We want a robotic camera pedestal for news and sports studios that run live graphics and have nobody behind the camera. The crew rolls it into place by hand, levels it and leaves it. From then on a remote desk raises, pans and tilts the camera to saved shots. It has to carry 28 kg, with the centre of mass and the lens about 100 mm above the mounting face, on an adapter with two 3/8-16 UNC threads 80 mm apart. Give the crew 80 mm of fore-and-aft adjustment for balance.

The lens must get down to 1.25 m or lower, with at least 700 mm of powered lift at 300 mm/s. Pan 150 degrees each way and tilt 50 each way, both at 15 degrees/s or better. It must pass a 1.1 m doorway, weigh under 75 kg without the camera, and cope with floors that are 5 mm out between its feet. It runs from a 230 V socket through an ordinary C13 mains lead and averages no more than 320 W. Microphones are open, so it must be quiet, and graphics need the same position every time. If power goes or someone hits the stop, the camera must not sink or nod, and software can't be part of that. No gap that opens and closes may take a finger. It also needs a local screen, and sockets for the desk, lens, genlock and network.

We'll build about 150 a year, and I'd like parts and labour under 9,000 euros. We have our own lathes, machining centres and assembly benches. Around us are the usual suppliers for sheet work, foundry work, extrusion, moulding, forging, welding, painting, circuit boards and motion components.

# The design

**What 28 kg on top of a column asks for**

The camera's mass sits 100 mm above its mounting face. With a tilt bearing and a balance slide under that face, it comes to lie 158 mm above the tilt axis. I allow 55 degrees of tilt, so the axis must hold 28 × 9.81 × 0.158 × sin 55° = 36 N m. Pan lifts nothing, but its bearing feels that same moment.

I estimate 13 kg for the upper column section with the head and 10 kg for the section below it. The whole machine comes to 65 kg, or 93 kg loaded.

**Low enough, and still 700 mm of lift**

One moving section is the simplest column. With 700 mm of lift and 175 mm of overlap it is 875 mm long. Even standing directly on the lift drive, 104 mm above the floor, it puts the lens at 104 + 875 + 328 = 1,307 mm, which is too high. So the column has a fixed section and two moving ones, each with 385 mm of stroke. Both sink through the deck into the base. The lens travels from 1,104 to 1,874 mm.

A closed tube for the fixed section would need an extrusion about 276 mm across, and nobody could reach inside it. Instead, each section is a triangle with cut corners: three 6063 corner posts with flat panels between them. The posts stand in line with the three legs. Each moving post carries a 15 mm profile rail, and the section outside it holds two carriages per rail. The panels come off for service.

**Lifting, and staying up**

A ball screw, 20 mm with 10 mm lead, lifts the middle section. A second screw for the upper section would add another nut and drive. Two toothed belts on a mast do the job: one run of each is clamped to the base and the other to the upper section, which therefore rises twice as fast. Each belt carries 41 × 9.81 / 2 = 201 N.

The nut sees (10 + 2 × 41) × 9.81 = 903 N. At 90% efficiency the screw needs 1.6 N m. The 400 W servo gives 1.27 N m, so direct drive would overload it, and its 100 mm body wouldn't fit in the 65 mm under the drive plate. A 2:1 belt cures both: the motor stands beside the screw in the base's rear corner, gives 0.8 N m, and makes no gear noise. At 2,100 rpm the head moves at 350 mm/s.

A ball screw runs back under load. The spring-applied brake therefore sits on the screw, where a broken drive belt can't bypass it. It holds 4 N m against 903 × 0.010 / 2π = 1.4 N m.

**A head under the camera**

A fork with its axis through the camera's centre would need little torque, but its arms would have to clear every camera's width and would block the controls on its sides. I put a horizontal barrel under the camera and pay the 36 N m.

A size 17 strain wave reducer is rated 24 N m, which is too little for tilt. Tilt gets size 20 at 160:1, rated 40 N m with 92 peak. A worm gear would be cheaper, but its backlash would show on air. A 0.5 N m brake on the rotor holds 0.5 × 160 = 80 N m at the camera, before losses.

Pan uses the size 17 hollow unit, 100:1. Its torque is ample: with all 28 kg at the lens's front, 0.41 m out, 24 N m would still reach 20 degrees/s in 28 × 0.41² × 0.35 / 24 = 0.07 s. I choose it for its crossed roller bearing and its bore, where a tube of 14 mm bore takes the motor, encoder, brake and lens leads. A steel lug stops the pan at 173 degrees. At the 54 N m peak its tooth takes 54 / 0.038 = 1,420 N, 2.5 mm from its root, which is about 170 MPa in bending on 6 mm. Magnetic encoders read both outputs directly, after the gears.

The camera plate slides about 100 mm in a dovetail. At full tilt the camera pulls along it with 28 × 9.81 × sin 55° = 225 N. A 5 degree brass gib, driven by a knob, clamps the plate along nearly the whole way, and a sprung catch is there to keep it in if the knob is forgotten. A camera that slides the whole way brings up to 225 × 0.1 = 22 J; stopped within 1 mm, that is 22 kN, more than the catch's nose or the M5 stop screw at the other end can bear, so both ends need buffers.

**Rolling and levelling**

Three feet always touch the floor; four would rock. Each levelling screw runs through the hollow stem of its castor, so the foot stands at the full 395 mm radius. It has about 20 mm of travel: 13.5 to reach the floor and 6.6 to lift the wheels.

If the whole loaded weight comes on one foot, the leg's root sees 912 × 0.2 = 182 N m. Six M6 screws and two dowels take it: the lowest two screws alone, 148 mm below the post's top, would see 182 / 0.148 / 2 = 615 N each, under a tenth of their preload.

**Making 150 a year for the money**

The cost aim rules out moulds and dedicated tooling except where quantity pays.

- **Legs:** 450 a year. Milled from solid, each would start as about 14 kg of aluminium. One sand-casting pattern in A356 serves all three positions, and only the seats are machined. The shape has 1.2 degrees of draft from a parting down its middle. The arch's wall is solid and 30 mm thick, as a window in it would be a slot too narrow for the sand.
- **Posts and mast:** extruded 6063, sawn, milled where rails and carriages sit, and drilled in jigs. The section supplies the panel seats.
- **Deck, collars, top plate:** milled from 6061 plate. **Stage floors and base floor:** laser-cut.
- **Panels:** 2 mm phenolic laminate, routed flat. The two with the mains inlet and the vents are 5052 sheet.
- **Head:** mostly turned 6061, since its seats are round. The tilt housing is milled from a block, because its flare meets the barrel at right angles. Shafts are stainless 303.

Rails, screw, reducers, motors, brakes, bearings, wheels and power units are bought.

**Cables and the stop loop**

Two cables rise to the head over a sheave on the mast. The sheave moves at half the head's speed, so their length never changes and no cable chain is needed. Pan is limited, so there is no slip ring.

The stop button on the rear post drops a contactor without software. It opens the drives' 48 V, the lift drive's safe-torque-off inputs and the lift brake's coil, and both brakes close.

**Assembly and service**

The base is built first, with its legs, lift drive and most of the electrics. The deck with the fixed posts follows, then the middle section. The upper section is built round the mast on a bench, where its belt screws can be reached, and lowered in. Panels, console and collars follow, then the top plate with the pan drive and driver boards, then the tilt head.

The head's leads unplug behind two rear hatches. The drive belt is changed through a hatch in the floor, and the motor leaves by the base's side.

**Verdicts**

- Payload 28 kg: met by the drives, with 903 N of 1,430 N rated at the nut and 36 N m of 40 at tilt. Stiffness is to be tested.
- Lowest lens height: met, 1,104 mm. Lift: met, 770 mm at 350 mm/s.
- Pan and tilt: met, 170 and 55 degrees each way at 20 degrees/s.
- Balance: met, about 100 mm. Camera threads: met, by two 3/8-16 screws in a slot.
- Doorway: under 950 mm wide with the castors at any angle, but without the pull-out legs. Pushed in, these must stay within 1.1 m.
- Mass: open. The estimate is 65 kg without the pull-out legs, which must add less than 10 kg; to be weighed with them.
- Uneven floor: 6.6 mm of lift at each foot is enough in the castor stems. On the pull-out legs more than 5 mm must be left after they bend; to be checked.
- Holding without power: met on brake torque, 4 N m against 1.4 at the screw and 80 against 36 at tilt, to be proved on each machine. How far the camera sinks and nods before the brakes bite isn't shown; it has to be calculated from their closing times and the moving masses.
- Finger gaps: met at the collars, with 2.5 mm or less at any height. Right down, the rails' notches would open to 8.5 × 18 mm and might take a fingertip, so a tongue above each rail fills its notch to 1.5 mm. Met at the castors, as a gap of 25 mm doesn't crush a finger: a castor that swings inward comes to 395 − 130 = 265 mm from the column's axis. An arch at 252 mm would leave it 13 mm; the arch stands at 225 and leaves 40. Between wheel and leg there are 137 − 110 = 27 mm in height, of which the casting may take 2. Missed at the head: at full tilt the gap between the platform's lower edge and the housing closes from 27 to about 15 mm. Soft folding covers must shut it, and have to be worked out for the whole tilt, round the knob and the catch.
- Local screen and sockets: met, on the console. Mains: met, by a C14 inlet for the C13 lead and a 100 to 240 V supply.
- 320 W average, noise and repeatability: to be tested. Lifting alone takes 903 × 0.175 = 158 W at the nut.
- Cost: not costed. Extruded posts, flat panels, one casting pattern and the absence of moulds serve it.

The weak spots are my own trade-offs. Fully raised on its feet with the camera level, a push of 912 × 0.1975 / 1.874 = 96 N at the lens tips it. Less is enough with the camera tilted, or on castors that trail inward, so it must be rolled only with the column down. The feet must go on pull-out legs, interlocked so that the column rises only with them out and loaded, and they come in only with it down. Their reach is to be worked out from the tipping test for such equipment, and adds mass and load at the leg's root. The raised feet clear the floor by 13.5 mm at most, so thick cables stop it. Tilt has little continuous torque to spare, and a badly balanced camera uses it up: at 55 degrees, 4 / (28 × 9.81 × cos 55°) = 0.025 m is enough. The slide can be set closer than that, but the crew can't feel the balance through the gear, so the screen must show it, from the tilt motor's current as the camera tilts slowly both ways through level. It also has no end stops, so the controller alone keeps it within 55 degrees. Fixed stops just beyond that must take the drive's 92 N m and the camera's 36 together, 128 N m, and need buffers to catch the camera at full speed. Pan has no brake and would coast after a stop, so a relay on its drive board shorts the motor's windings when power goes. That slows the pan but doesn't hold it.

Open points, not yet in the model that follows:

- Holding up its release: the pull-out legs with their interlock, the tilt stops, the camera plate's buffers and the covers at the head.

design.py (build123d, millimetres) builds the pieces and their assembly, and ends with product, the parts list, where each made piece names the folder of its shop programs. Its other words: bodies: what moves as one, the first standing still; joins: how the copies of a body hold; joints: a tree, each at 0 in the pose drawn; stops: copies that meet at the end of a range; couples: gears, screws, belts and cables; followers: pushed along until they touch; springs: their two ends; cables: drawn only; order: each copy with the way it comes from, and how far; show: about six seconds of the product at work; pushed: stays until it is moved on; carries: the load of its use; yearly: how many are made in a year; spec: the ratings, loads, sizes and flows of such a product; drives: what moves each axis; tools: tool points with their payload. Part 1 of 5:

FILE: design.py
"""Robotic lifting camera pedestal: three-legged dolly, three-section column on a ball screw, pan-tilt head."""

import functools
import math
from collections import namedtuple

from build123d import *


# ---------------------------------------------------------------- standards
FINE_PITCH = {10: 1, 24: 1.5}
PITCH = {3: 0.5, 4: 0.7, 5: 0.8, 6: 1, 12: 1.75, **FINE_PITCH}  # ISO coarse, and the fine ones
CLEAR = {3: 3.4, 4: 4.5, 5: 5.5, 6: 6.6}
COUNTERBORE = {3: 6, 4: 8, 5: 9.5, 6: 11}
CAP_HEAD = {3: (5.5, 2.5), 4: (7, 3), 5: (8.5, 4), 6: (10, 5)}  # ISO 4762: diameter, key
BUTTON_HEAD = {3: (5.7, 1.65, 2), 4: (7.6, 2.2, 2.5), 5: (9.5, 2.75, 3), 6: (10.5, 3.3, 4)}  # ISO 7380: diameter, height, key
BEARINGS = {6801: (12, 21, 5, 14.9), 6803: (17, 26, 5, 19.9), 6804: (20, 32, 7, 23.8), 6805: (25, 37, 7, 28.8), 7202: (15, 35, 11, 22.7)}  # bore, outside, width, inner ring
FIT, BOND, PRESS, LEAD_IN = 0.04, 0.06, 0.01, 0.5  # off a pilot's diameter; play of a bonded seat; off a pressed ring's seat (M6); chamfer
SLIP, NIP = 0.05, 0.2  # on the hole that slips over a dowel; gap under a cap that clamps a bearing

# ---------------------------------------------------------------- column: triangles with cut corners
SPOKES = (90, 210, 330)  # narrow faces: legs, posts, rails
FLANKS = (270, 30, 150)  # wide faces: panels
STROKE, OVERRUN = 385, 4  # of each stage: its working stroke, and the way on to the stop at each end
LIFT_RANGE = [-STROKE, 2 * OVERRUN]  # from stop to stop
# wide, narrow: from the axis to the faces; low, high: the posts' ends; web, seat, lump: the post's inside;
# edge, land: frame strip and panel seat on its wings; screw, inset: the holes in its ends
Section = namedtuple("Section", "wide narrow low high web seat lump edge land screw inset")
BASE = Section(147.5, 195, 31, 203, 8, 43, 17, 9, 13, 6, (10, 8))
FIXED = Section(95, 134, 215, 754, 10, 17.5, 16, 6, 11, 6, (9, 5))
MIDDLE = Section(79, 111, 539, 1139, 10, 17.5, 15, 6, 11, 5, (8, 3))
UPPER = Section(60, 88, 964, 1524, 9, 9, 15, 6, 11, 5, (8, 3))
WING, CORNER_R, SHEET, SEAM = 6, 2, 2, 0.3
PANEL_FIRST, PANEL_PITCH, PANEL_EDGE = 130, 140, 5
UPPER_HATCH_Z = 1330  # the upper stage's rear panels are hatches from here up
POST_DOWEL, POST_DOWEL_SUNK = (3, 12), 7  # one at each end sets a post's distance from the axis
COLLAR_T, COLLAR_BEVEL, STAGE_FLOOR_T = 14, 1.5, 10
MOUTH_WIDE, MOUTH_NARROW = 2.5, 1.5  # gap round a stage in the collar outside it
RAIL_W, RAIL_H, RAIL_PITCH, RAIL_SUNK, RAIL_COUNTERBORE = 15, 10, 40, 3, 4.5  # miniature profile rail 15
CARRIAGE_W, CARRIAGE_H, CARRIAGE_L, CARRIAGE_HOLES = 32, 16, 58.8, 25
CARRIAGE_Z = {FIXED: (585, 722), MIDDLE: (1010, 1107)}
CARRIAGE_SEAT = (32.6, 0.5)  # milled into the post's web: width, depth

# ---------------------------------------------------------------- base and legs
FLOOR_T, DECK_T, DECK_BEVEL = 8, 12, 4
FLOOR_Z, DECK_Z = BASE.low - FLOOR_T, BASE.high + DECK_T
BASE_SCREW_X, BASE_SCREW_Z = 125, (44, 117, 190)
CLEAT, CLEAT_PITCH = (24, 12, 10), 15
LEVEL_Z, LEVEL_BEZEL, LEVEL_GLASS, LEVEL_CUT, LEVEL_DEPTH = 177, (83, 27), (62, 15), (78, 22), 12
INLET_AT, INLET_CUT, INLET_DEPTH, STUD_AT = (60, 125), (27.5, 47.5), 24, (96, 104)  # IEC 60320 C14 module
FOOT_R, TIP_R, LEG_TAPER, LEG_SLOPE, LEG_EDGE_R, DRAFT = 395, 40, 5, 10, 6, 1.2
LEG_UNDER, ARCH_X, ARCH_R = 137, 225, 48  # a castor that swings inward stays more than a finger away
LEG_WALL, LEG_RIM, LEG_WINDOW_END = 16, 13, 325
LEG_PANEL_ENDS, LEG_PANEL_TOP, LEG_PANEL_RIM = (199, 372), 12, 4
LEG_PANEL_HOLES = ((205, 44), (205, 117), (205, 190), (233, 129), (366, 147), (366, 166))
LEG_BOLT_Y, LEG_BOLT_Z, LEG_DOWEL_Z = 37, (55, 100, 170), (75, 150)
HANDLE_W, HANDLE_BEVEL, HANDLE_GROOVE, HANDLE_SEAT = 32, 1.5, (6, 1.5), (20, 38, 4.5)
LEG_HANDLE_FEET = ((143, DECK_Z), (338, 185))
LEG_HANDLE = ((135, 215), (135, 247, 6), (180, 262, 20), (318, 238, 14), (346, 194, 10), (346, 185), (330, 185), (330, 198, 8), (311, 229, 8), (182, 251, 12), (151, 240, 6), (151, 215))
COLUMN_HANDLE = ((134, 550), (143, 550, 4), (175, 595, 16), (175, 697, 24), (160, 742, 6), (134, 742), (134, 724), (155, 724, 6), (165, 695, 14), (165, 599, 8), (144, 570, 6), (134, 570))
COLUMN_HANDLE_Z, COLUMN_HANDLE_SEAT = (560, 733), 8  # the screws
STOP_Z, STOP_BOX, STOP_BASE, STOP_WALL, STOP_HOLES, STOP_ENTRY, STOP_LEAD = 665, (68, 53), 27, 2.5, (40, 54), 20.4, 5
DUCT, DUCT_Y, DUCT_Z, DECK_BUSH = 10, 23.5, (218, 565), (8, 6)  # its lead's way down that post and through the deck

# ---------------------------------------------------------------- castors and feet
WHEEL_D, WHEEL_W, WHEEL_HUB_D, TRAIL, AXLE_D = 110, 28, 64, 67, 12
CASTOR_W, CASTOR_LOW, CASTOR_HIGH, CASTOR_BEVEL, CASTOR_LIP = 46, 32, 102, 8, 4
WHEEL_Y, AXLE_L, WHEEL_CAP = CASTOR_W / 2 + 0.5, 94, (26, 3)
STEM_D, STEM_FLATS, STEM_SEAT, STEM_THREAD, STEM_SPIGOT = 42, 36, 139, 24, 18
FOOT_D, FOOT_LOW, FOOT_TOP, FOOT_THREAD, FOOT_END = 60, 10, 28, 12, 212
KNOB_D, KNOB_LOBES, KNOB_T, KNOB_EDGE_R, KNOB_HUB, KNOB_Z = 60, 5, 11, 4, (24, 9), 199

# ---------------------------------------------------------------- lift drive
SPACER_L, DRIVE_T, DRIVE_EDGE = 65, 8, -43
DRIVE_Z = BASE.low + SPACER_L + DRIVE_T
DRIVE_POSTS, DRIVE_DOWELS, DRIVE_DOWEL = ((-53, 0), (53, 0), (-45, 36), (45, 36), (0, -53)), ((-50, 19), (50, 19)), (8, 80)
SCREW_D, SCREW_LEAD, SCREW_L = 20, 10, 480
SCREW_JOURNAL, SCREW_NECK, SCREW_END = (15, 29), (14, 71), (12, 98)  # for the bearings, the brake and the pulley: diameter, and its end below the shoulder
NUT_D, NUT_L, NUT_FLANGE, NUT_PCD = 36, 50, (58, 44, 10), 47
SEAT_D, SEAT_H, SEAT_PILOT, SEAT_PCD, SEAT_CAP_T = 62, 19.5, 41, 50, 4
SCREW_Z = DRIVE_Z + SEAT_H
LIFT_BRAKE, LIFT_BRAKE_PCD, LIFT_BRAKE_FLANGE, LIFT_BRAKE_DISC, LIFT_BRAKE_HUB = (87, 42.3), 72, 6, (62, 6), (24, 18)  # 4 N m on the screw, whose load is 1.4
MOTOR_SIDE, MOTOR_L, MOTOR_PILOT, MOTOR_PCD, MOTOR_SHAFT, MOTOR_FLANGE_T = 60, 100, 50, 70, (14, 30), 7  # 60 mm servo frame
BELT_PITCH, BELT_W, BELT_BACK, BELT_LAND, BELT_TOOTH, BELT_GROOVE = 5, 15, 1.17, 0.57, 1.9, (3.5, 2.1)  # HTD 5M
MOTOR_TEETH, SCREW_TEETH, IDLER_TEETH, MOTOR_Y = 20, 40, 20, 154.2  # a belt of 92 teeth
SLIDE_SPACER_L, SLIDE_SCREW_X, SLIDE_SCREW_Y, MOTOR_TRAVEL = 20, 44, (-30, 2), (-8, 2)  # fully in, the belt lifts over the motor pulley's flange
MOTOR_Z = BASE.low + SLIDE_SPACER_L + DRIVE_T
HATCH_R, HATCH_NECK, HATCH_SCREWS = (41, 26), 35, ((40, -30), (43, 65), (30, 172))  # round both pulleys, with room for the belt
PULLEY_Z, PULLEY_L, PULLEY_HUB_L, MOTOR_PLUGS = SCREW_Z - SCREW_NECK[1], 28, 8, (50, 85)
MOTOR_KEY, SCREW_KEY, LIFT_BRAKE_KEY = (MOTOR_SHAFT[0], 5, 16, -19), (SCREW_END[0], 4, 16, -85), (SCREW_NECK[0], 5, 16, -42.5)  # DIN 6885: shaft, width, length, place
MAST_W, MAST_L, MAST_HOLLOW, NUT_ROOM = 44, 566, (28, 38, 10), (NUT_D + 1, NUT_L - STAGE_FLOOR_T + 2)
BELT_X, BELT_Y, IDLER_Z, IDLER_W, IDLER_THROW = 37, -5, (592, 1087), 20, 1.5
BELT_R = IDLER_TEETH * BELT_PITCH / (2 * math.pi)
BAR_W, BAR_T, BAR_HOLES, CLAMP_L, CLAMP_T, CLAMP_HOLES = 28, 8, 14, 40, 8.5, (21.5, 30)
BAR_Y = round(BELT_R + BELT_BACK, 1) + SHEET + BAR_T / 2  # from the loop's middle to a bar's middle
GRIP_BACK = BAR_Y - BELT_R - BAR_T / 2 - SHEET  # from a belt's pitch line to its backing
ANCHOR_TOP, LIFTER_L = 667, 78
BUFFER, BUFFER_STUD, MAST_BUFFER_X = (15, 8), (6, 7), 15
SENSOR, SENSOR_HOLES, SENSOR_Z = (8, 40), 20, (130, 531)  # their eyes, 5 under their tops, see the middle floor in the overrun
SENSOR_GAP = {MIDDLE: 1.5, UPPER: 6}  # half and twice their reach of 3: the upper floor passes unseen
SHEAVE_AT, SHEAVE_R, SHEAVE_Y, SHEAVE_PIN_D = (-6, 1080), 30, (-44, -50), 12
CLIP, CLIP_Z, LOW_CLIP_Z, LEAD_CLIP, LEAD_CLIP_Z, EARTH_AT = (8, 15), (1044, 1244, 1444), DRIVE_Z - DRIVE_T / 2, (5, 7), (240, 420), (0, -68)
CABLE_X, CABLE_Y = SHEAVE_AT[0] - SHEAVE_R, sum(SHEAVE_Y) / 2  # where the head's cables rise
DECK_SLOT, MIDDLE_SLOT, UPPER_SLOT = (Pos(0, -15 - FIXED.wide) * Rot(0, 0, 90), 104, 14), (Pos(CABLE_X, CABLE_Y - 1), 16, 11), (Pos(CABLE_X, CABLE_Y + 4), 23, 11)  # cable ways: place, length, width

# ---------------------------------------------------------------- console, from its lower back edge
CONSOLE_W, CONSOLE_H, CONSOLE_D, CONSOLE_R = 200, FIXED.high - FIXED.low, 20, 5
WINDOW, WINDOW_BEVEL, REBATE_W, REBATE_D = (158, 8, 532), 4, 178, 13
CONSOLE_Y = -FIXED.wide - BAR_W  # it stands off the column's front panel on two side bars
CONSOLE_BOLT, CONSOLE_SCREW_X = (94.5, 8), 84.5
STRIP_Y, FACE_Y, BEZEL_Y = (2, 63), (63, 417), (417, 537)
STRIP_SCREWS, FACE_SCREWS, BEZEL_SCREWS = (22, 52), (80, 240, 400), (445, 515)
SCREEN, SCREEN_Y, BUTTON_Y, SOCKET_Y, CARD_SLOT = (148, 82), 483, 396, 31, (26, 4, 13)
# x, y, thread, head, height, depth: what stands in the console's panels
SOCKETS = {"Console socket": ((-58,), SOCKET_Y, 16, 21, 9, 19), "Lens socket": ((-33,), SOCKET_Y, 9, 12, 4, 17), "Reference socket": ((-9.5, 9.5), SOCKET_Y, 9.5, 12.5, 14, 18),
           "Mode button": ((33,), SOCKET_Y, 8, 11, 3, 22), "Network socket": ((58,), SOCKET_Y, 19, 23, 8, 28), "Power button": ((0,), BUTTON_Y, 19, 22, 2, 37)}
LAMP_Y, SOCKET_THREAD, CARD_DEPTH, SCREEN_EAR = SOCKET_Y + 9, 12, 30, 2
CONTROL_BOARD, CONTROL_HOLES, CONTROL_Y, CONTROL_STANDOFF, BOARD_T = (120, 100), (110, 90), 150, 6, 1.6
# the controller's plugs: pin 1 on the board, and the series; no two have the same series and number of pins
PLUGS = {"Supply": (-19, -44.5, "XH"), "Power button": (0, 45, "XH"), "Stop": (41, -45, "PH"), "Lift drive": (-54, -33, "PH"), "Head": (18, -45, "PH"), "Screen": (18.5, 45, "PH"), "Level": (17, -37, "ZH"),
         "Console socket": (33, -37, "PH"), "Lens socket": (20, -29, "PH"), "Reference socket": (-8, -45, "ZH"), "Mode button": (-9, -37, "XH"), "Card": (3, -29, "ZH"), "Network socket": (-38.5, -32.5, "RJ45")}
PLUG_SERIES = {"XH": (2.5, 7.4), "PH": (2, 6.4), "ZH": (1.5, 4.9), "RJ45": (1.27, 6.4)}  # pitch, and the height at which a lead leaves
JACK_PEGS = [(PLUGS["Network socket"][0] + 4.44 + side * 5.715, PLUGS["Network socket"][1] - 6.36) for side in (-1, 1)]  # of the RJ45 jack

# ---------------------------------------------------------------- the head's drive boards, under the top plate
JOINT_BOARD, JOINT_HOLES, JOINT_BOARD_Z = (62, 70), (30, 62), (1480, 1408)  # pan, tilt
JOINT_PLUGS = {"Supply": (25.5, 26), "Onward": (25.5, -26), "Motor": (25.5, 0), "Bus": (-27, 26), "Bus onward": (-27, -26), "Hall sensors": (-27, 11), "Encoder": (-27, -3), "Brake": (-27, -14)}  # their middles
CARRIER, CARRIER_Y, CARRIER_SCREW_X = (40, 8, 154), 67.5, 15.5
STANDOFFS, STANDOFF_STUD = {"Board standoff": (6, 4.5), "Guard standoff": (25, 6)}, 6  # length, and depth of the thread
GUARD_Z, GUARD_NOTCH = (1382, 1516), (22, 18)

# ---------------------------------------------------------------- pan joint, from the reducer's seat
TOP_Z = UPPER.high + COLLAR_T
PAN_Z = TOP_Z + 48
SEAT_RING_D, SEAT_RING_TOP, SEAT_FOOT, SEAT_LEG_W, SEAT_FLOOR = 92, 5, (66, 79), 22, -26
SLEEVE_D, SLEEVE_WALL, SLEEVE_SUNK = 72, 3, 1.5
PAN_FLANGE, PAN_BODY, PAN_PCD, PAN_OUT, PAN_OUT_PCD, PAN_IN, PAN_IN_PCD, PAN_BORE = (84, 7), (64, 28.5), 74, (54, 20), 40, (32, 35.5), 25.5, 19  # hollow strain wave unit 17
PAN_SHAFT = 24
STOP_LUG, STOP_LUG_R, STOP_LUG_AT, STOP_TOOTH, STOP_TOOTH_R, STOP_GROOVE = (44, 5), (32.5, 42), 255, (6, 4.5), 38, 7  # the lug's angle and thickness
NECK_D, NECK_H, NECK_WALL_Z, NECK_RIM_D, NECK_SCREW_Z, NECK_SCREW_WALL = 83, 70, (59, 66), 60, 63, 3
Motor = namedtuple("Motor", "outside stack length gap bore rim")
PAN_MOTOR, PAN_MOTOR_Z, PAN_LEADS, HALL_BOARD = Motor(60, 10, 19, 43, 33, 1.8), 39, (25.5, 189), 2.5
PAN_HUB_TOP, TUBE_D, TUBE_BORE, TUBE_PILOT, TUBE_FLANGE = 51.5, 17, 14, 20, (47, 2)
OUT_RING, OUT_RING_BOSS, READER, READER_R, READER_HOLES, READER_SUNK = (30, 8), (25, 4.5), (10, 22, 8), 21, 15, 2.5
TUBE_Z = (SEAT_FLOOR - TUBE_FLANGE[1], NECK_WALL_Z[1] + OUT_RING[1])

# ---------------------------------------------------------------- tilt joint, along its axis from the barrel's middle
TILT_Z = PAN_Z + 121
BARREL_D, BARREL_END, BARREL_BORE, BARREL_PCD = 90, 56, 74, 81
FLARE, FLARE_BLEND = ((44, -67), (51, -54), (51.5, -50, 4), (39, -19)), 8  # radius, and height from the tilt axis
NAME_RECESS, NAME_DEPTH = (90, 28, 5), 3
ROOF_Z, CABLE_SLOT = -43, (-20, 0, 18)
CHEEK, TRIM_END, CAP_END, CAP_D = (65.5, 74.5), 78.5, 93, 88
CAP_PILOT, CAP_BORE, CAP_PCD, CAP_SUNK = 80, 62, 71, 1
LUG_W, LUG_TOP, LUG_SCREWS, LUG_DOWELS = 104, 53, (40, 43), (28, 46)
RING_Z, ROLLER, ROLLER_Z, HUB_PCD, SEAL_D = (59, 65), (40, 65, 10), (50, 60), 31, (45, 55)  # crossed roller bearing and its seal
SPLINE, SPLINE_PCD, SPLINE_Z, CUP_D, CUP_L, CUP_BOSS, CUP_PCD = (70, 7.5), 62, 24.7, 50.4, 21.3, (32, 16, 4.3), 24  # cup strain wave set 20
WAVE_HUB, WAVE_BORE = (20.9, 4.7), 9
CUP_SCREW, CUP_WASHER = 5, (34, 14)  # eight of class 12.9 hold 144 N m at a friction of 0.15, against the drive's 92; the washer's outside and bore
TILT_MOTOR, TILT_MOTOR_Z, TILT_LEADS = Motor(50, 14, 22, 35, 26, 1.6), -13.5, 12  # its leads leave so many degrees from straight down
CAN_D, CAN_FLANGE, CAN_BACK, TILT_BEARING_Z = 55, (5, 9), (-28.5, -21.5), (-26.5, 6)
BRAKE, BRAKE_PCD, BRAKE_BORE, BRAKE_SUNK, TILT_SHAFT_END = (46, 16), 40, 8, 3, -40
TILT_KEYS = ((WAVE_BORE, 3, 8, 18), (BRAKE_BORE, 2, 8, -34.5))  # DIN 6885: shaft, width, length, place
IDLE_WALL, IDLE_END, IDLE_BORE, IDLE_FLOAT = -60, CAP_SUNK - CHEEK[1] - OUT_RING[1], 12, 0.6  # float: from the bearing to its trunnion's shoulder
LEAD_Z, LEAD_D, GROMMET_D = CAP_END - 6.5, 3, 6  # the lens lead leaves to the rear
PLATFORM_L, PLATFORM_Z, DOVETAIL_W, DOVETAIL_H, DOVETAIL_ANGLE = 130, (30, 56), 73, 6, 60
DOVETAIL_PLAY, ACCESSORY_X, ACCESSORY_Z = 0.02, (44, 52), 49
PLATE_Y, PLATE_T, PLATE_STOP, CAMERA_SCREWS, CAMERA_THREAD = (-102, 156), 8, 148, (-10, 70), 9.525  # 3/8-16 UNC camera screws
PLATE_Z = PLATFORM_Z[1] - DOVETAIL_H
GIB_Y, GIB_T, GIB_TAPER, GIB_TRAVEL, GIB_PIN, GIB_PIN_AT = (-58, 81), 10, 5, (-3, 4), (4, 12), (-42, 48)  # its travel: 3 in hand for wear, 4 to free the plate
CLAMP_AT, CLAMP_STUD, CLAMP_FLANGE, CLAMP_NECK, CLAMP_HEAD = (-52, 72, 41.5), (10, 19), (23, 4), (10, 12), (30, 14)  # the gib's knob, at the rear
CATCH_AT, CATCH_T, CATCH_SWING, CATCH_PIVOT = (-41, -PLATFORM_L / 2 - 0.1, 38), 5.8, 4, (5, 6)
CATCH_NOSE, CATCH_RAMP, CATCH_PAD, CATCH_GROOVE = (60, 69, 14.8), (3, 30), (20, 4, 10), ((16.5, 30.5), (-92.5, 18), 3)  # nose, its ramp's height and angle, and thumb pad; the plate's groove
CATCH_PIN, CATCH_PIN_AT, CATCH_SPRING, CATCH_SPRING_Y = (4, 14), (31, 2.5), (0.5, 6, 4, 11, 7), -60  # the spring's wire, outside, coils, free and fitted length
CATCH_DIP, CATCH_PIN_ROOM = round(CATCH_PIN_AT[0] * math.tan(math.radians(CATCH_SWING)), 1), 9.5  # the pin's way down as the catch is pressed; its hole's depth
BALANCE = [PLATFORM_L / 2 + CAP_HEAD[5][0] / 2 - PLATE_STOP, CATCH_AT[1] - CATCH_T - CATCH_GROOVE[1][0]]
LENS_Z, LENS_FRONT, LENS_D = 159, -330, 66
# the camera's body, handle and hood as blocks: spans in x, y and z, corner radius
CAMERA_BLOCKS = (((-66, 60), (-120, 250), (76, 226), 8), ((-19, 7), (-120, -85), (220, 285), 4), ((-19, 7), (110, 140), (220, 285), 4), ((-20, 8), (-124, 150), (272, 296), 6),
                 ((-58, 64), (LENS_FRONT, LENS_FRONT + 30), (113, 206), 9), ((50, 78), (-90, -30), (92, 128), 8), ((-78, -56), (-110, -40), (108, 143), 5))
CAMERA_KNOBS = ((-58, 124, 20), (-46, 100, 18), (4, 100, 14), (36, 104, 18), (-24, 93, 10))
LENS_DRIVE = ((-44, 128), (-62, 128, 3), (-74, 152), (-94, 154, 3), (-88, 182, 4), (-62, 198, 3), (-44, 198))
SHOE, SHOE_CHANNELS, SHOE_DIP, SHOE_BUTTON = ((-33, 31), (-75, 130)), ((-15, 15), 14, 2), (14, 3), ((-60, 62), 6, 11)
PAN_RANGE, TILT_RANGE, PAYLOAD = 173, 55, 28  # the controller ends the pan 3 degrees short of its stops

ABOVE, BELOW = (Align.CENTER, Align.CENTER, Align.MIN), (Align.CENTER, Align.CENTER, Align.MAX)
FLIP, OUTWARD, INWARD, FRONTWARD, REARWARD = Rot(180, 0, 0), Rot(0, 90, 0), Rot(0, -90, 0), Rot(90, 0, 0), Rot(-90, 0, 0)


# ================================================================ sketches, holes and patterns
def tan(angle):
    return math.tan(math.radians(angle))


def polar(radius, angle):
    return radius * math.cos(math.radians(angle)), radius * math.sin(math.radians(angle))


def circle_of(pcd, count, z=0, start=0):
    return [Rot(0, 0, start + 360 * k / count) * Pos(pcd / 2, 0, z) for k in range(count)]


def grid_of(dx, dy, z=0):
    return [Pos(i * dx / 2, j * dy / 2, z) for i in (-1, 1) for j in (-1, 1)]


def each(outer, inner):
    return [a * b for a in outer for b in inner]


def spokes(places=(Location(),), z=0):
    return each([Pos(0, 0, z) * Rot(0, 0, a) for a in SPOKES], places)


def flanks(distance, places=(Location(),), angles=FLANKS):
    """On the wide faces: x along the face, y up from the floor, z out of it."""
    return each([Rot(0, 0, a + 90) * FRONTWARD * Pos(0, 0, distance) for a in angles], places)


def outline(points, plane=Plane.XY):
    """A closed sketch through (x, y) or (x, y, corner radius)."""
    with BuildSketch(plane) as shape:
        Polygon(*[p[:2] for p in points], align=None)
        for x, y, radius in [p for p in points if len(p) > 2]:
            fillet(shape.vertices().sort_by_distance((x, y, 0))[0], radius)
    return shape.sketch


def symmetric(half):
    """The points of one side, and their mirror images."""
    return [*half, *[(p[0], -p[1], *p[2:]) for p in half[::-1]]]


def slot(length, width):
    with BuildSketch() as shape:
        SlotOverall(length, width, rotation=90)
    return shape.sketch


def half_section(*steps):
    """The section of a turned piece through (diameter, z) or (diameter, z, chamfer)."""
    corners, points = [Vector(s[0] / 2, s[1]) for s in steps], []
    for k, step in enumerate(steps):
        here, beside = corners[k], (corners[k - 1], corners[(k + 1) % len(steps)])
        points += [here + (other - here).normalized() * step[2] for other in beside] if len(step) > 2 else [here]
    return outline([(p.X, p.Y) for p in points], Plane.XZ)


def drilled(diameter, depth):
    Cylinder(diameter / 2, depth, align=BELOW, mode=Mode.SUBTRACT)


def tapped(size, depth):
    """A blind thread, drilled two pitches deeper."""
    drilled(size, depth)
    drilled(size - PITCH[size], depth + 2 * PITCH[size])


def counterbored(size, depth, sunk):
    drilled(COUNTERBORE[size], sunk)
    drilled(CLEAR[size], depth)


def keyway(d, width, length, z):
    extrude(Plane.YZ.offset(d / 2 - 0.6 * width) * Pos(0, z) * slot(length, width), width, mode=Mode.SUBTRACT)


def half_narrow(s):
    return (2 * s.wide - s.narrow) / math.sqrt(3)


def half_wide(s):
    return (2 * s.narrow - s.wide) / math.sqrt(3)


def round_spokes(points):
    """Points at the spoke along +x, repeated at all three."""
    return [(*tuple((Rot(0, 0, a) * Pos(*p[:2])).position)[:2], *p[2:]) for a in SPOKES for p in points]


def hexagon(s):
    return round_spokes([(s.narrow, -half_narrow(s), CORNER_R), (s.narrow, half_narrow(s), CORNER_R)])


def mouth(s):
    """The opening that the stage s slides through, with a notch for each rail."""
    gap = s._replace(wide=s.wide + MOUTH_WIDE, narrow=s.narrow + MOUTH_NARROW)
    tip, side = gap.narrow + RAIL_H - RAIL_SUNK, RAIL_W / 2 + MOUTH_NARROW
    return outline(round_spokes(symmetric([(gap.narrow, -half_narrow(gap), 5), (gap.narrow, -side), (tip, -side, 3.5)])))


def tongues(s):
    """On the plate that tops the stage s, just clear of its rails' ends: right down, they fill the mouth's notches."""
    tip, side, clear = s.narrow + RAIL_H - RAIL_SUNK, RAIL_W / 2, 0.5
    for tongue in spokes([outline(symmetric([(s.narrow - 4, -side), (tip, -side, 2)]))], clear):
        extrude(tongue, COLLAR_T - clear, dir=(0, 0, 1))


def post_ends(s, z=0):
    return [Pos(s.narrow - s.inset[0], side * (half_narrow(s) - s.inset[1]), z) for side in (-1, 1)]


def post_dowel(s, z=0):
    """In the middle of the web, behind the rail's seat."""
    return Pos(s.narrow - (s.web + RAIL_SUNK * (s in (MIDDLE, UPPER))) / 2, 0, z)


def dowel_holes(s, thickness):
    with Locations(*spokes([post_dowel(s, thickness)])):
        drilled(POST_DOWEL[0] + SLIP, thickness)


def panel_rows(s):
    return BASE_SCREW_Z if s == BASE else range(s.high - PANEL_FIRST, s.low, -PANEL_PITCH)


def panel_holes(s, z=0):
    x = BASE_SCREW_X if s == BASE else half_wide(s) - s.edge - PANEL_EDGE
    return [Pos(side * x, row, z) for side in (-1, 1) for row in panel_rows(s)]


def rail_rows(s):
    return range(s.low + RAIL_PITCH // 2, s.high, RAIL_PITCH)


def carriage_holes(s, x):
    return each([Pos(x, 0, z) * OUTWARD for z in CARRIAGE_Z[s]], grid_of(CARRIAGE_HOLES, CARRIAGE_HOLES))


def leg_top(x):
    return DECK_Z - (x - BASE.narrow) * tan(LEG_SLOPE)


def leg_side(side):
    """The plane of a leg's side: x along it from the column's axis, y up, z toward -y."""
    return Pos(FOOT_R, 0) * Rot(0, 0, -side * LEG_TAPER) * Pos(-FOOT_R - TIP_R * tan(LEG_TAPER), side * TIP_R) * FRONTWARD


def cleat_holes(z):
    return [Rot(0, 0, a + 90) * Pos(side * CLEAT_PITCH / 2, SHEET + CLEAT[1] / 2 - BASE.wide, z) for a in FLANKS for side in (-1, 1)]


def console_bolts(z):
    return [Pos(side * CONSOLE_BOLT[0], CONSOLE_Y - CONSOLE_BOLT[1], z) for side in (-1, 1)]


def console_sides(z):
    return [Pos(side * (CONSOLE_W - BAR_T) / 2, CONSOLE_Y + BAR_W / 2, z) for side in (-1, 1)]


def console_holes(rows, z=0):
    return [Pos(side * CONSOLE_SCREW_X, y, z) for side in (-1, 1) for y in rows]


def bar_feet(way, z):
    """Screws into the feet of the anchor bars (way -1) or the lifter bars (way 1)."""
    return [Pos(side * BELT_X + k * BAR_HOLES / 2, BELT_Y + way * BAR_Y, z) for side in (-1, 1) for k in (-1, 1)]


def nut_holes(angles, z=0):
    return [Pos(*polar(NUT_PCD / 2, a), z) for a in angles]


def hatch_holes(z):
    return [Pos(side * x, y, z) for side in (-1, 1) for x, y in HATCH_SCREWS]


def slide_screws(y, z):
    return [Pos(side * SLIDE_SCREW_X, y + row, z) for side in (-1, 1) for row in SLIDE_SCREW_Y]


def carrier_screws(y, z):
    return [Pos(side * CARRIER_SCREW_X, y, z) for side in (-1, 1)]


def board_holes(edges=(-1, 1), z=0):
    """At the lower (-1) or upper (1) edges of both drive boards: x across, y up from the floor."""
    return [Pos(side * JOINT_HOLES[0] / 2, middle + edge * JOINT_HOLES[1] / 2, z) for middle in JOINT_BOARD_Z for edge in edges for side in (-1, 1)]


def lug_dowels(z):
    """Along the tilt axis, x down."""
    return [Pos(-LUG_DOWELS[1], side * LUG_DOWELS[0], z) for side in (-1, 1)]


def cable_way(at, length, width):
    return at * slot(length, width)


def leg_bolts(x):
    return [Pos(x, side * LEG_BOLT_Y, z) for side in (-1, 1) for z in LEG_BOLT_Z]


def reader_holes(z):
    return [Pos(side * READER_HOLES / 2, READER_R, z) for side in (-1, 1)]


MAST_ANGLES, NUT_ANGLES = (45, 135, 225, 315), (0, 180)
CONSOLE = Pos(0, CONSOLE_Y, FIXED.low) * FRONTWARD
STOP_SEAT = Pos(FIXED.narrow, 0, STOP_Z) * OUTWARD * Rot(0, 0, 90)  # on a post: x across it, y up, z out
STOP_LEAD_AT = Rot(0, 0, SPOKES[0]) * Pos(FIXED.narrow + DECK_BUSH[0] / 2 + 2, DUCT_Y)
BRAKE_SEAT = Pos(0, 0, -DRIVE_T) * FLIP  # under the drive plate
GIB_WAY = Rot(0, 0, GIB_TAPER)  # y along its outer flank
PAN, HEAD = Pos(0, 0, PAN_Z), Pos(0, 0, TILT_Z)
TILT = HEAD * OUTWARD  # z along the tilt axis, x down
CARRIAGE_TAPS = each([Pos(CARRIAGE_H, 0) * OUTWARD], grid_of(CARRIAGE_HOLES, CARRIAGE_HOLES))
PAN_OUT_TAPS, PAN_IN_TAPS = each(circle_of(PAN_OUT_PCD, 12, -PAN_OUT[1]), [FLIP]), circle_of(PAN_IN_PCD, 6, PAN_IN[1])
RING_SCREW = Pos(0, -OUT_RING_BOSS[0] / 2, OUT_RING[1] - OUT_RING_BOSS[1] / 2) * FRONTWARD
# the electrics on the floor: place, size, screw pitch, terminals
UNITS = {"Power supply": (Pos(0, -110.5), (225, 41, 124), 150, 7), "Lift servo drive": (Rot(0, 0, 120) * Pos(-11, -115), (118, 34, 76), 100, 10),
         "Stop contactor": (Rot(0, 0, 240) * Pos(-25, -110), (74, 45, 60), 56, 7), "Braking resistor": (Rot(0, 0, 240) * Pos(52, -115), (70, 30, 18), 50, 1),
         "Head fuse": (Rot(0, 0, 240) * Pos(10, -76), (40, 14, 20), 26, 2), "Auxiliary supply": (Pos(118, -55), (74, 42, 25), 60, 2)}
UNIT_HOLES = [at * Pos(side * pitch / 2, 0) for at, _, pitch, _ in UNITS.values() for side in (-1, 1)]
TERMINAL_PITCH, TERMINAL_H = 10, 8


# ================================================================ posts, collars and panels
def post_section(s):
    def wing(along, deep, *radius):
        return s.narrow - along * math.sqrt(3) / 2 - deep / 2, half_narrow(s) + along / 2 - deep * math.sqrt(3) / 2, *radius

    root, tip, grip = (s.lump - WING / 2) * 2 / math.sqrt(3), s.edge + s.land, 1.5  # the wings end in lands for the vise
    web = s.web + CARRIAGE_SEAT[1] * (s in CARRIAGE_Z)
    return outline(symmetric([wing(0, 0, CORNER_R), wing(s.edge, 0, 0.5), wing(s.edge, SHEET), wing(tip, SHEET), wing(tip + grip * math.sqrt(3), SHEET + grip), wing(tip + grip * math.sqrt(3), WING, 0.5),
                              wing(root, WING), (s.narrow - s.lump, s.seat + 1.5, 1), (s.narrow - web, s.seat, 1)]))


def post(s):
    """An extruded corner post, with the seats of two panels on its wings."""
    length, down = s.high - s.low, Pos(0, 0, -s.low)
    with BuildPart() as bar:
        extrude(post_section(s), length, dir=(0, 0, 1))
        with Locations(*post_ends(s, length), *each(post_ends(s), [FLIP])):
            tapped(s.screw, 16)
        with Locations(post_dowel(s, length), post_dowel(s) * FLIP):
            drilled(POST_DOWEL[0], POST_DOWEL_SUNK)
        with Locations(*each([down], flanks(s.wide - SHEET, panel_holes(s), (60, -60)))):
            drilled(3, 14)
        if s in (MIDDLE, UPPER):  # rail seat
            with Locations((s.narrow, 0, 0)):
                Box(2 * RAIL_SUNK, RAIL_W + 0.1, length, align=ABOVE, mode=Mode.SUBTRACT)
            with Locations(*[down * Pos(s.narrow, 0, z) * OUTWARD for z in rail_rows(s)]):
                drilled(3, s.web)
        if s in CARRIAGE_Z:
            with Locations((s.narrow - s.web, 0, 0)):
                Box(CARRIAGE_SEAT[1], CARRIAGE_SEAT[0], length, align=(Align.MAX, Align.CENTER, Align.MIN), mode=Mode.SUBTRACT)
            with Locations(*each([down], carriage_holes(s, s.narrow))):
                counterbored(3, s.web, 3.5)
        if s == BASE:
            with Locations(*each([down], each(leg_bolts(s.narrow), [OUTWARD]))):
                drilled(CLEAR[6], s.web)
            with Locations(*[down * Pos(s.narrow, 0, z) * OUTWARD for z in LEG_DOWEL_Z]):
                drilled(6, s.web)
    return bar.part


def make_base_post():
    return post(BASE)


def make_fixed_post():
    with BuildPart() as bar:
        add(post(FIXED))
        with Locations(*[Pos(FIXED.narrow, 0, z - FIXED.low) * OUTWARD for z in COLUMN_HANDLE_Z]):
            drilled(5, FIXED.web)
    return bar.part


def make_rear_post():
    """It carries the stop station."""
    with BuildPart() as bar:
        add(post(FIXED))
        with Locations(*each([Pos(0, 0, -FIXED.low) * STOP_SEAT], grid_of(*STOP_HOLES))):
            tapped(4, 8.6)
    return bar.part


def make_middle_post():
    return post(MIDDLE)


def make_upper_post():
    return post(UPPER)


def make_floor():
    """The drive belt is changed through its hatch."""
    big, small = HATCH_R
    with BuildPart() as plate:
        with BuildSketch():
            add(outline(hexagon(BASE)))
            Circle(big, mode=Mode.SUBTRACT)
            Polygon((HATCH_NECK, 0), (small, MOTOR_Y), (-small, MOTOR_Y), (-HATCH_NECK, 0), align=None, mode=Mode.SUBTRACT)
            with Locations((0, MOTOR_Y)):
                Circle(small, mode=Mode.SUBTRACT)
        extrude(amount=FLOOR_T)
        with Locations(*spokes(post_ends(BASE, FLOOR_T))):
            drilled(CLEAR[6], FLOOR_T)
        dowel_holes(BASE, FLOOR_T)
        with Locations(*[(x, y, FLOOR_T) for x, y in DRIVE_POSTS]):
            drilled(6, FLOOR_T)
        with Locations(*[(x, y, FLOOR_T) for x, y in DRIVE_DOWELS]):
            drilled(DRIVE_DOWEL[0], FLOOR_T)
        with Locations(*slide_screws(MOTOR_Y, FLOOR_T)):
            drilled(5, FLOOR_T)
        with Locations(*cleat_holes(FLOOR_T), *hatch_holes(FLOOR_T)):
            drilled(4, FLOOR_T)
        with Locations(*each(UNIT_HOLES, [Pos(0, 0, FLOOR_T)])):
            drilled(CLEAR[4], FLOOR_T)
        with Locations((*EARTH_AT, FLOOR_T)):
            drilled(4, FLOOR_T)
    return plate.part


def make_belt_cover():
    with BuildPart() as sheet:
        with BuildSketch():
            add(outline([(49, -48, 8), (49, 160, 8), (37, 186, 4), (-37, 186, 4), (-49, 160, 8), (-49, -48, 8)]))  # under the floor
            with Locations(*hatch_holes(0)):
                Circle(CLEAR[4] / 2, mode=Mode.SUBTRACT)
        extrude(amount=SHEET)
    return sheet.part


def make_deck():
    with BuildPart() as plate:
        extrude(outline(hexagon(BASE)), DECK_T)
        with Locations(*flanks(BASE.wide, [Pos(0, DECK_T) * Rot(45, 0, 0)])):  # the wide edges are bevelled; the legs run on from the narrow ones
            Box(4 * BASE.wide, DECK_BEVEL * math.sqrt(2), DECK_BEVEL * math.sqrt(2), mode=Mode.SUBTRACT)
        extrude(mouth(MIDDLE), DECK_T, mode=Mode.SUBTRACT)
        extrude(cable_way(*DECK_SLOT), DECK_T, mode=Mode.SUBTRACT)  # into the console
        with Locations(*spokes(post_ends(BASE, DECK_T))):
            counterbored(6, DECK_T, 6.5)
        with Locations(*spokes(each([*post_ends(FIXED), Pos(LEG_HANDLE_FEET[0][0], 0)], [FLIP]))):
            counterbored(6, DECK_T, 4)
        for s in (BASE, FIXED):
            dowel_holes(s, DECK_T)
        with Locations(*console_bolts(DECK_T)):
            drilled(CLEAR[5], DECK_T)
        with Locations(*console_sides(DECK_T)):
            drilled(CLEAR[4], DECK_T)
        with Locations(STOP_LEAD_AT * Pos(0, 0, DECK_T)):
            drilled(DECK_BUSH[0], DECK_T)
        with Locations(*each(cleat_holes(0), [FLIP])):
            tapped(4, 7.5)
    return plate.part


def make_fixed_collar():
    """It reaches forward over the console."""
    corners = hexagon(FIXED)
    front = [(side * CONSOLE_W / 2, y, r) for side in (-1, 1) for y, r in ((-FIXED.wide, 12), (CONSOLE_Y - CONSOLE_D, CONSOLE_R))[::-side]]
    with BuildPart() as collar:
        extrude(outline([*corners[:3], *front, corners[5]]), COLLAR_T)
        chamfer(collar.edges().group_by(Axis.Z)[-1], COLLAR_BEVEL)
        extrude(mouth(MIDDLE), COLLAR_T, mode=Mode.SUBTRACT)
        with Locations(*spokes(post_ends(FIXED, COLLAR_T))):
            counterbored(6, COLLAR_T, 6.5)
        dowel_holes(FIXED, COLLAR_T)
        with Locations(*console_bolts(COLLAR_T)):
            drilled(CLEAR[5], COLLAR_T)
        with Locations(*console_sides(COLLAR_T)):
            drilled(CLEAR[4], COLLAR_T)
    return collar.part


def make_middle_collar():
    with BuildPart() as collar:
        extrude(outline(hexagon(MIDDLE)), COLLAR_T)
        chamfer(collar.edges().group_by(Axis.Z)[-1], COLLAR_BEVEL)
        tongues(MIDDLE)
        extrude(mouth(UPPER), COLLAR_T, mode=Mode.SUBTRACT)
        with Locations(*spokes(post_ends(MIDDLE, COLLAR_T))):
            counterbored(5, COLLAR_T, 5.5)
        dowel_holes(MIDDLE, COLLAR_T)
    return collar.part


def make_top_plate():
    with BuildPart() as plate:
        extrude(outline(hexagon(UPPER)), COLLAR_T)
        chamfer(plate.edges().group_by(Axis.Z)[-1], COLLAR_BEVEL)
        tongues(UPPER)
        with Locations((0, 0, COLLAR_T)):
            drilled(SLEEVE_D + 0.2, SLEEVE_SUNK)
            drilled(SLEEVE_D - 2 * SLEEVE_WALL, COLLAR_T)
        with Locations(*spokes(post_ends(UPPER, COLLAR_T))):
            counterbored(5, COLLAR_T, 5.5)
        dowel_holes(UPPER, COLLAR_T)
        with Locations(*carrier_screws(CARRIER_Y, COLLAR_T)):
            counterbored(4, COLLAR_T, 4.5)
        with Locations(*spokes([Pos(sum(SEAT_FOOT) / 2, 0) * FLIP])):
            counterbored(6, COLLAR_T, 6.5)
    return plate.part


def switch_notch(s):
    width = SENSOR[0] + SENSOR_GAP[s] + 2.5
    with BuildSketch() as notch:
        with Locations((2.5 - BELT_X - BAR_W / 2 - width / 2, BELT_Y - BAR_Y - 2)):
            RectangleRounded(width, BAR_T + 8, 1.5)
    return notch.sketch


def make_middle_floor():
    """It rides on the ball nut; the anchor bars, limit switches and head cables pass through it."""
    with BuildPart() as plate:
        with BuildSketch():
            add(outline(hexagon(MIDDLE)))
            Circle(NUT_D / 2 + 0.5, mode=Mode.SUBTRACT)
            with Locations(*[(side * BELT_X, BELT_Y - BAR_Y) for side in (-1, 1)]):
                RectangleRounded(BAR_W + 3, BAR_T + 3, 1.5, mode=Mode.SUBTRACT)
            add(switch_notch(MIDDLE), mode=Mode.SUBTRACT)
            add(cable_way(*MIDDLE_SLOT), mode=Mode.SUBTRACT)
            with Locations((0, 62)):
                Circle(26, mode=Mode.SUBTRACT)
        extrude(amount=STAGE_FLOOR_T)
        with Locations(*spokes(post_ends(MIDDLE, STAGE_FLOOR_T))):
            drilled(CLEAR[5], STAGE_FLOOR_T)
        dowel_holes(MIDDLE, STAGE_FLOOR_T)
        with Locations(*nut_holes(MAST_ANGLES, STAGE_FLOOR_T)):
            drilled(CLEAR[6], STAGE_FLOOR_T)
    return plate.part


def make_upper_floor():
    """The mast, belts and anchor bars pass through it."""
    belts, back, front = BELT_X + IDLER_W / 2 + 8.5, BELT_Y + BAR_Y - BAR_T / 2 - 1, BELT_Y - BAR_Y - BAR_T / 2 - BUFFER[1] - 1.5
    mast = MAST_W / 2 + 1.5
    with BuildPart() as plate:
        with BuildSketch():
            add(outline(hexagon(UPPER)))
            add(outline([(belts, front, 3), (belts, back, 3), (mast, back), (mast, mast, 2), (-mast, mast, 2), (-mast, back), (-belts, back, 3), (-belts, front, 3)]), mode=Mode.SUBTRACT)
            add(switch_notch(UPPER), mode=Mode.SUBTRACT)
            add(cable_way(*UPPER_SLOT), mode=Mode.SUBTRACT)
        extrude(amount=STAGE_FLOOR_T)
        with Locations(*spokes(post_ends(UPPER, STAGE_FLOOR_T))):
            drilled(CLEAR[5], STAGE_FLOOR_T)
        dowel_holes(UPPER, STAGE_FLOOR_T)
        with Locations(*bar_feet(1, STAGE_FLOOR_T)):
            drilled(CLEAR[4], STAGE_FLOOR_T)
    return plate.part


def panel_blank(s, span=None):
    low, high = span or (s.low, s.high)
    with BuildSketch() as blank:
        with Locations((0, (low + high) / 2)):
            Rectangle(round(2 * (half_wide(s) - s.edge - SEAM), 1), high - low - 2 * SEAM)
        with Locations(*[at for at in panel_holes(s) if low < at.position.Y < high], *([(0, low + CLEAT[2] / 2), (0, high - CLEAT[2] / 2)] if s == BASE else [])):
            Circle(CLEAR[3] / 2, mode=Mode.SUBTRACT)
    return blank.sketch


def panel(s, span=None):
    with BuildPart() as sheet:
        extrude(panel_blank(s, span), SHEET)
    return sheet.part


def make_fixed_panel():
    return panel(FIXED)


def make_middle_panel():
    return panel(MIDDLE)


def make_upper_panel():
    return panel(UPPER)


def make_short_panel():
    return panel(UPPER, (UPPER.low, UPPER_HATCH_Z))


def make_upper_hatch():
    """Behind it lie the plugs of the head's drive boards."""
    return panel(UPPER, (UPPER_HATCH_Z, UPPER.high))


def make_front_panel():
    with BuildPart() as sheet:
        with BuildSketch():
            add(panel_blank(BASE))
            with Locations((0, LEVEL_Z)):
                Rectangle(*LEVEL_CUT, mode=Mode.SUBTRACT)
        extrude(amount=SHEET)
    return sheet.part


def make_vent_panel():
    with BuildPart() as sheet:
        with BuildSketch():
            add(panel_blank(BASE))
            with Locations((0, 117)), GridLocations(12, 64, 15, 2):
                SlotOverall(52, 4, rotation=90, mode=Mode.SUBTRACT)
        extrude(amount=SHEET)
    return sheet.part


def make_mains_panel():
    with BuildPart() as sheet:
        with BuildSketch():
            add(panel_blank(BASE))
            with Locations(INLET_AT):
                RectangleRounded(*INLET_CUT, 1, mode=Mode.SUBTRACT)
            with Locations(STUD_AT):  # earth stud, masked from the paint
                Circle(CLEAR[4] / 2, mode=Mode.SUBTRACT)
            with Locations((0, 66)), GridLocations(12, 0, 15, 1):
                SlotOverall(36, 4, rotation=90, mode=Mode.SUBTRACT)
        extrude(amount=SHEET)
    return sheet.part


def make_cleat():
    with BuildPart() as block:
        Box(*CLEAT, align=ABOVE)
        with Locations(*[(side * CLEAT_PITCH / 2, 0, CLEAT[2]) for side in (-1, 1)]):
            drilled(CLEAR[4], CLEAT[2])
        with Locations(Pos(0, -CLEAT[1] / 2, CLEAT[2] / 2) * FRONTWARD):
            drilled(3, CLEAT[1])
    return block.part


# ================================================================ legs, handles, castors and feet
def leg_outline(root, end, top, rim, radius, plane=Plane.XY):
    """The leg's side view, set in by top and rim."""
    corners = [(root, FLOOR_Z + rim), (ARCH_X - rim, FLOOR_Z + rim), (ARCH_X - rim, LEG_UNDER + rim), (end, LEG_UNDER + rim), (end, leg_top(end) - top), (root, leg_top(root) - top)]
    return outline([(*p, ARCH_R + rim) if k == 2 else (*p, radius) for k, p in enumerate(corners)], plane)


def leg_window():
    """It ends above the arch's wall, which is solid."""
    root, end, low = BASE.narrow + LEG_WALL, LEG_WINDOW_END, LEG_UNDER + LEG_RIM
    turn = ARCH_X + ARCH_R - (ARCH_R + LEG_RIM) * tan(22.5)  # from here to the root it slopes at 45 degrees, clear of the arch
    return outline([(root, low - turn + root, 9), (turn, low, 9), (end, low, 9), (end, leg_top(end) - LEG_WALL, 9), (root, leg_top(root) - LEG_WALL, 9)], Plane.XZ)


def leg_panel_outline(play):
    return leg_outline(LEG_PANEL_ENDS[0] + play, LEG_PANEL_ENDS[1] - play, LEG_PANEL_TOP + play, LEG_PANEL_RIM + play, 4.5 - play)


@functools.cache
def leg_casting(stock=0):
    """Parted down its middle, with draft to both sides; stock lies on the root."""
    root, reach = BASE.narrow - stock, 62
    x, y = polar(TIP_R, 90 - LEG_TAPER)
    with BuildPart() as leg:
        extrude(leg_outline(root - 10, FOOT_R + TIP_R + 10, 0, 0, 3, Plane.XZ), reach, both=True, taper=DRAFT)
        with BuildSketch():
            with BuildLine():
                wide = y + (FOOT_R + x - root) * tan(LEG_TAPER)
                Polyline((FOOT_R + x, y), (root, wide), (root, -wide), (FOOT_R + x, -y))
                ThreePointArc((FOOT_R + x, -y), (FOOT_R + TIP_R, 0), (FOOT_R + x, y))
            make_face()
        extrude(amount=DECK_Z + 5, mode=Mode.INTERSECT)
        rim = [e for e in leg.edges() if e.center().Z > leg_top(e.center().X) - 3 and e.center().X > root + 1 and abs(e.center().Y) > 1]
        fillet(rim, LEG_EDGE_R)
        extrude(leg_window(), reach, both=True, taper=-DRAFT, mode=Mode.SUBTRACT)
    return leg.part


def make_leg():
    x, z = LEG_HANDLE_FEET[1]
    with BuildPart() as leg:
        add(leg_casting())
        for side in (-1, 1):
            extrude(leg_side(side) * leg_panel_outline(0), SHEET, both=True, mode=Mode.SUBTRACT)
            with Locations(*[leg_side(side) * Pos(*p, side * SHEET) * Rot(90 + 90 * side, 0, 0) for p in LEG_PANEL_HOLES]):
                tapped(3, 6)
        with Locations(*each(leg_bolts(BASE.narrow), [INWARD])):
            drilled(6, LEG_WALL + 1)
        with Locations(*[Pos(BASE.narrow, 0, z) * INWARD for z in LEG_DOWEL_Z]):
            drilled(6.05, LEG_WALL + 1)
        with Locations((FOOT_R, 0, STEM_SEAT)):  # seat and thread of the castor's stem
            drilled(STEM_D + 4, 5)
            with Locations(FLIP):
                tapped(STEM_THREAD, STEM_SPIGOT + 3)
                drilled(FOOT_THREAD + 1, 50)
        with BuildSketch(Plane.XY.offset(z)):  # seat of the handle
            with Locations((x, 0)):
                RectangleRounded(*HANDLE_SEAT)
        extrude(amount=10, mode=Mode.SUBTRACT)
        with Locations(Pos(x, 0, LEG_UNDER - 1) * FLIP):
            counterbored(6, z - LEG_UNDER + 1, 17)
    return leg.part


def make_leg_panel():
    with BuildPart() as sheet:
        with BuildSketch():
            add(leg_panel_outline(SEAM))
            with Locations(*LEG_PANEL_HOLES):
                Circle(CLEAR[3] / 2, mode=Mode.SUBTRACT)
        extrude(amount=SHEET)
    return sheet.part


def handle_back(points):
    """The line of the groove, which runs out past both corners."""
    a, b, c, d = [Vector(p[:2]) for p in points[1:5]]
    with BuildLine() as back:
        FilletPolyline(a + (a - b).normalized() * 8, b, c, d + (d - c).normalized() * 8, radius=[p[2] for p in points[2:4]])
    return back.line


def handle(points):
    """A flat bow with bevelled edges and a groove down its back; x out from the column's axis, y up."""
    with BuildPart() as bow:
        extrude(outline(points), HANDLE_W / 2, both=True)
        chamfer(bow.edges().group_by(Axis.Z)[0] + bow.edges().group_by(Axis.Z)[-1], HANDLE_BEVEL)
        with BuildSketch():
            with BuildLine():
                add(handle_back(points))
            trace(line_width=2 * HANDLE_GROOVE[1])
        extrude(amount=HANDLE_GROOVE[0] / 2, both=True, mode=Mode.SUBTRACT)
    return bow.part


def make_leg_handle():
    with BuildPart() as bow:
        add(handle(LEG_HANDLE))
        with Locations(*[Pos(*p) * FRONTWARD for p in LEG_HANDLE_FEET]):
            tapped(6, 10)
    return bow.part


def make_column_handle():
    with BuildPart() as bow:
        add(handle(COLUMN_HANDLE))
        with Locations(*[Pos(FIXED.narrow + 30, z) * OUTWARD for z in COLUMN_HANDLE_Z]):
            counterbored(5, 30, 30 - COLUMN_HANDLE_SEAT)
    return bow.part

def castor_stem_blank():
    bore, _, width, ring = BEARINGS[6805]
    clip, top, journal = CASTOR_LOW + CASTOR_LIP, STEM_SEAT + STEM_SPIGOT, bore - 0.02
    with BuildPart() as stem:
        revolve(half_section((FOOT_THREAD + 1, CASTOR_LOW), (journal, CASTOR_LOW, LEAD_IN), (journal, clip - 1.3), (23.9, clip - 1.3), (23.9, clip), (journal, clip),  # DIN 471 groove
                             (journal, CASTOR_HIGH - width - 2), (bore + 0.01, CASTOR_HIGH - width - 1), (bore + 0.01, CASTOR_HIGH), (ring, CASTOR_HIGH), (ring, CASTOR_HIGH + 1), (STEM_D, CASTOR_HIGH + 1, 1), (STEM_D, STEM_SEAT, 1),
                             (STEM_THREAD - 2.5, STEM_SEAT), (STEM_THREAD - 2.5, STEM_SEAT + 3), (STEM_THREAD, STEM_SEAT + 3), (STEM_THREAD, top, 1.2),
                             (FOOT_THREAD, top), (FOOT_THREAD, top - 24), (FOOT_THREAD + 1, top - 24.2)), Axis.Z)
    return stem.part


def make_castor_stem():
    """Hollow: the levelling screw runs in its upper end."""
    with BuildPart() as stem:
        add(castor_stem_blank())
        with Locations(*[(0, side * (STEM_FLATS + 10) / 2, CASTOR_HIGH) for side in (-1, 1)]):
            Box(STEM_D, 10, STEM_SEAT - CASTOR_HIGH, align=ABOVE, mode=Mode.SUBTRACT)
    return stem.part


def make_castor_body():
    """The shoulder between its bearings carries the pedestal, and holds the castor on its stem when the wheels are off the floor."""
    half, axle, (_, outside, width, _) = CASTOR_W / 2, WHEEL_D / 2, BEARINGS[6805]
    with BuildPart() as body:
        extrude(outline([(-half - 1, CASTOR_LOW), (half + 1, CASTOR_LOW, 10), (TRAIL + 16, axle - 14, 14), (TRAIL + 16, axle + 14, 14), (half + 14, CASTOR_HIGH, 10), (-half - 1, CASTOR_HIGH)], Plane.XZ), half, both=True)
        chamfer(body.edges().filter_by(Axis.Z).group_by(Axis.X)[0], CASTOR_BEVEL)
        with Locations((0, 0, CASTOR_HIGH)):
            drilled(outside - PRESS, width)
            drilled(outside - 3, CASTOR_HIGH - CASTOR_LOW)
        with Locations(Pos(0, 0, CASTOR_LOW) * FLIP):  # the lower bearing's seat
            drilled(outside - PRESS, CASTOR_LIP + width)
        with Locations(Pos(TRAIL, -half, axle) * FRONTWARD):
            drilled(AXLE_D, CASTOR_W)
    return body.part


def make_axle():
    """Pressed into the castor; the wheels slip onto its ends."""
    end, seat, run, tight = AXLE_L / 2, CASTOR_W / 2 - 1, AXLE_D - FIT, AXLE_D + 0.04
    with BuildPart() as axle:
        revolve(half_section((0, -end), (run, -end, LEAD_IN), (run, -seat - 1), (tight, -seat), (tight, seat), (run, seat + 1), (run, end, LEAD_IN), (0, end)), Axis.Z)
        with Locations(Pos(0, 0, end), Pos(0, 0, -end) * FLIP):
            tapped(6, 11)
    return axle.part


def make_wheel_cap():
    d, t = WHEEL_CAP
    with BuildPart() as cap:
        revolve(half_section((CLEAR[6], 0), (d, 0), (d, t, 1.5), (CLEAR[6], t)), Axis.Z)
    return cap.part
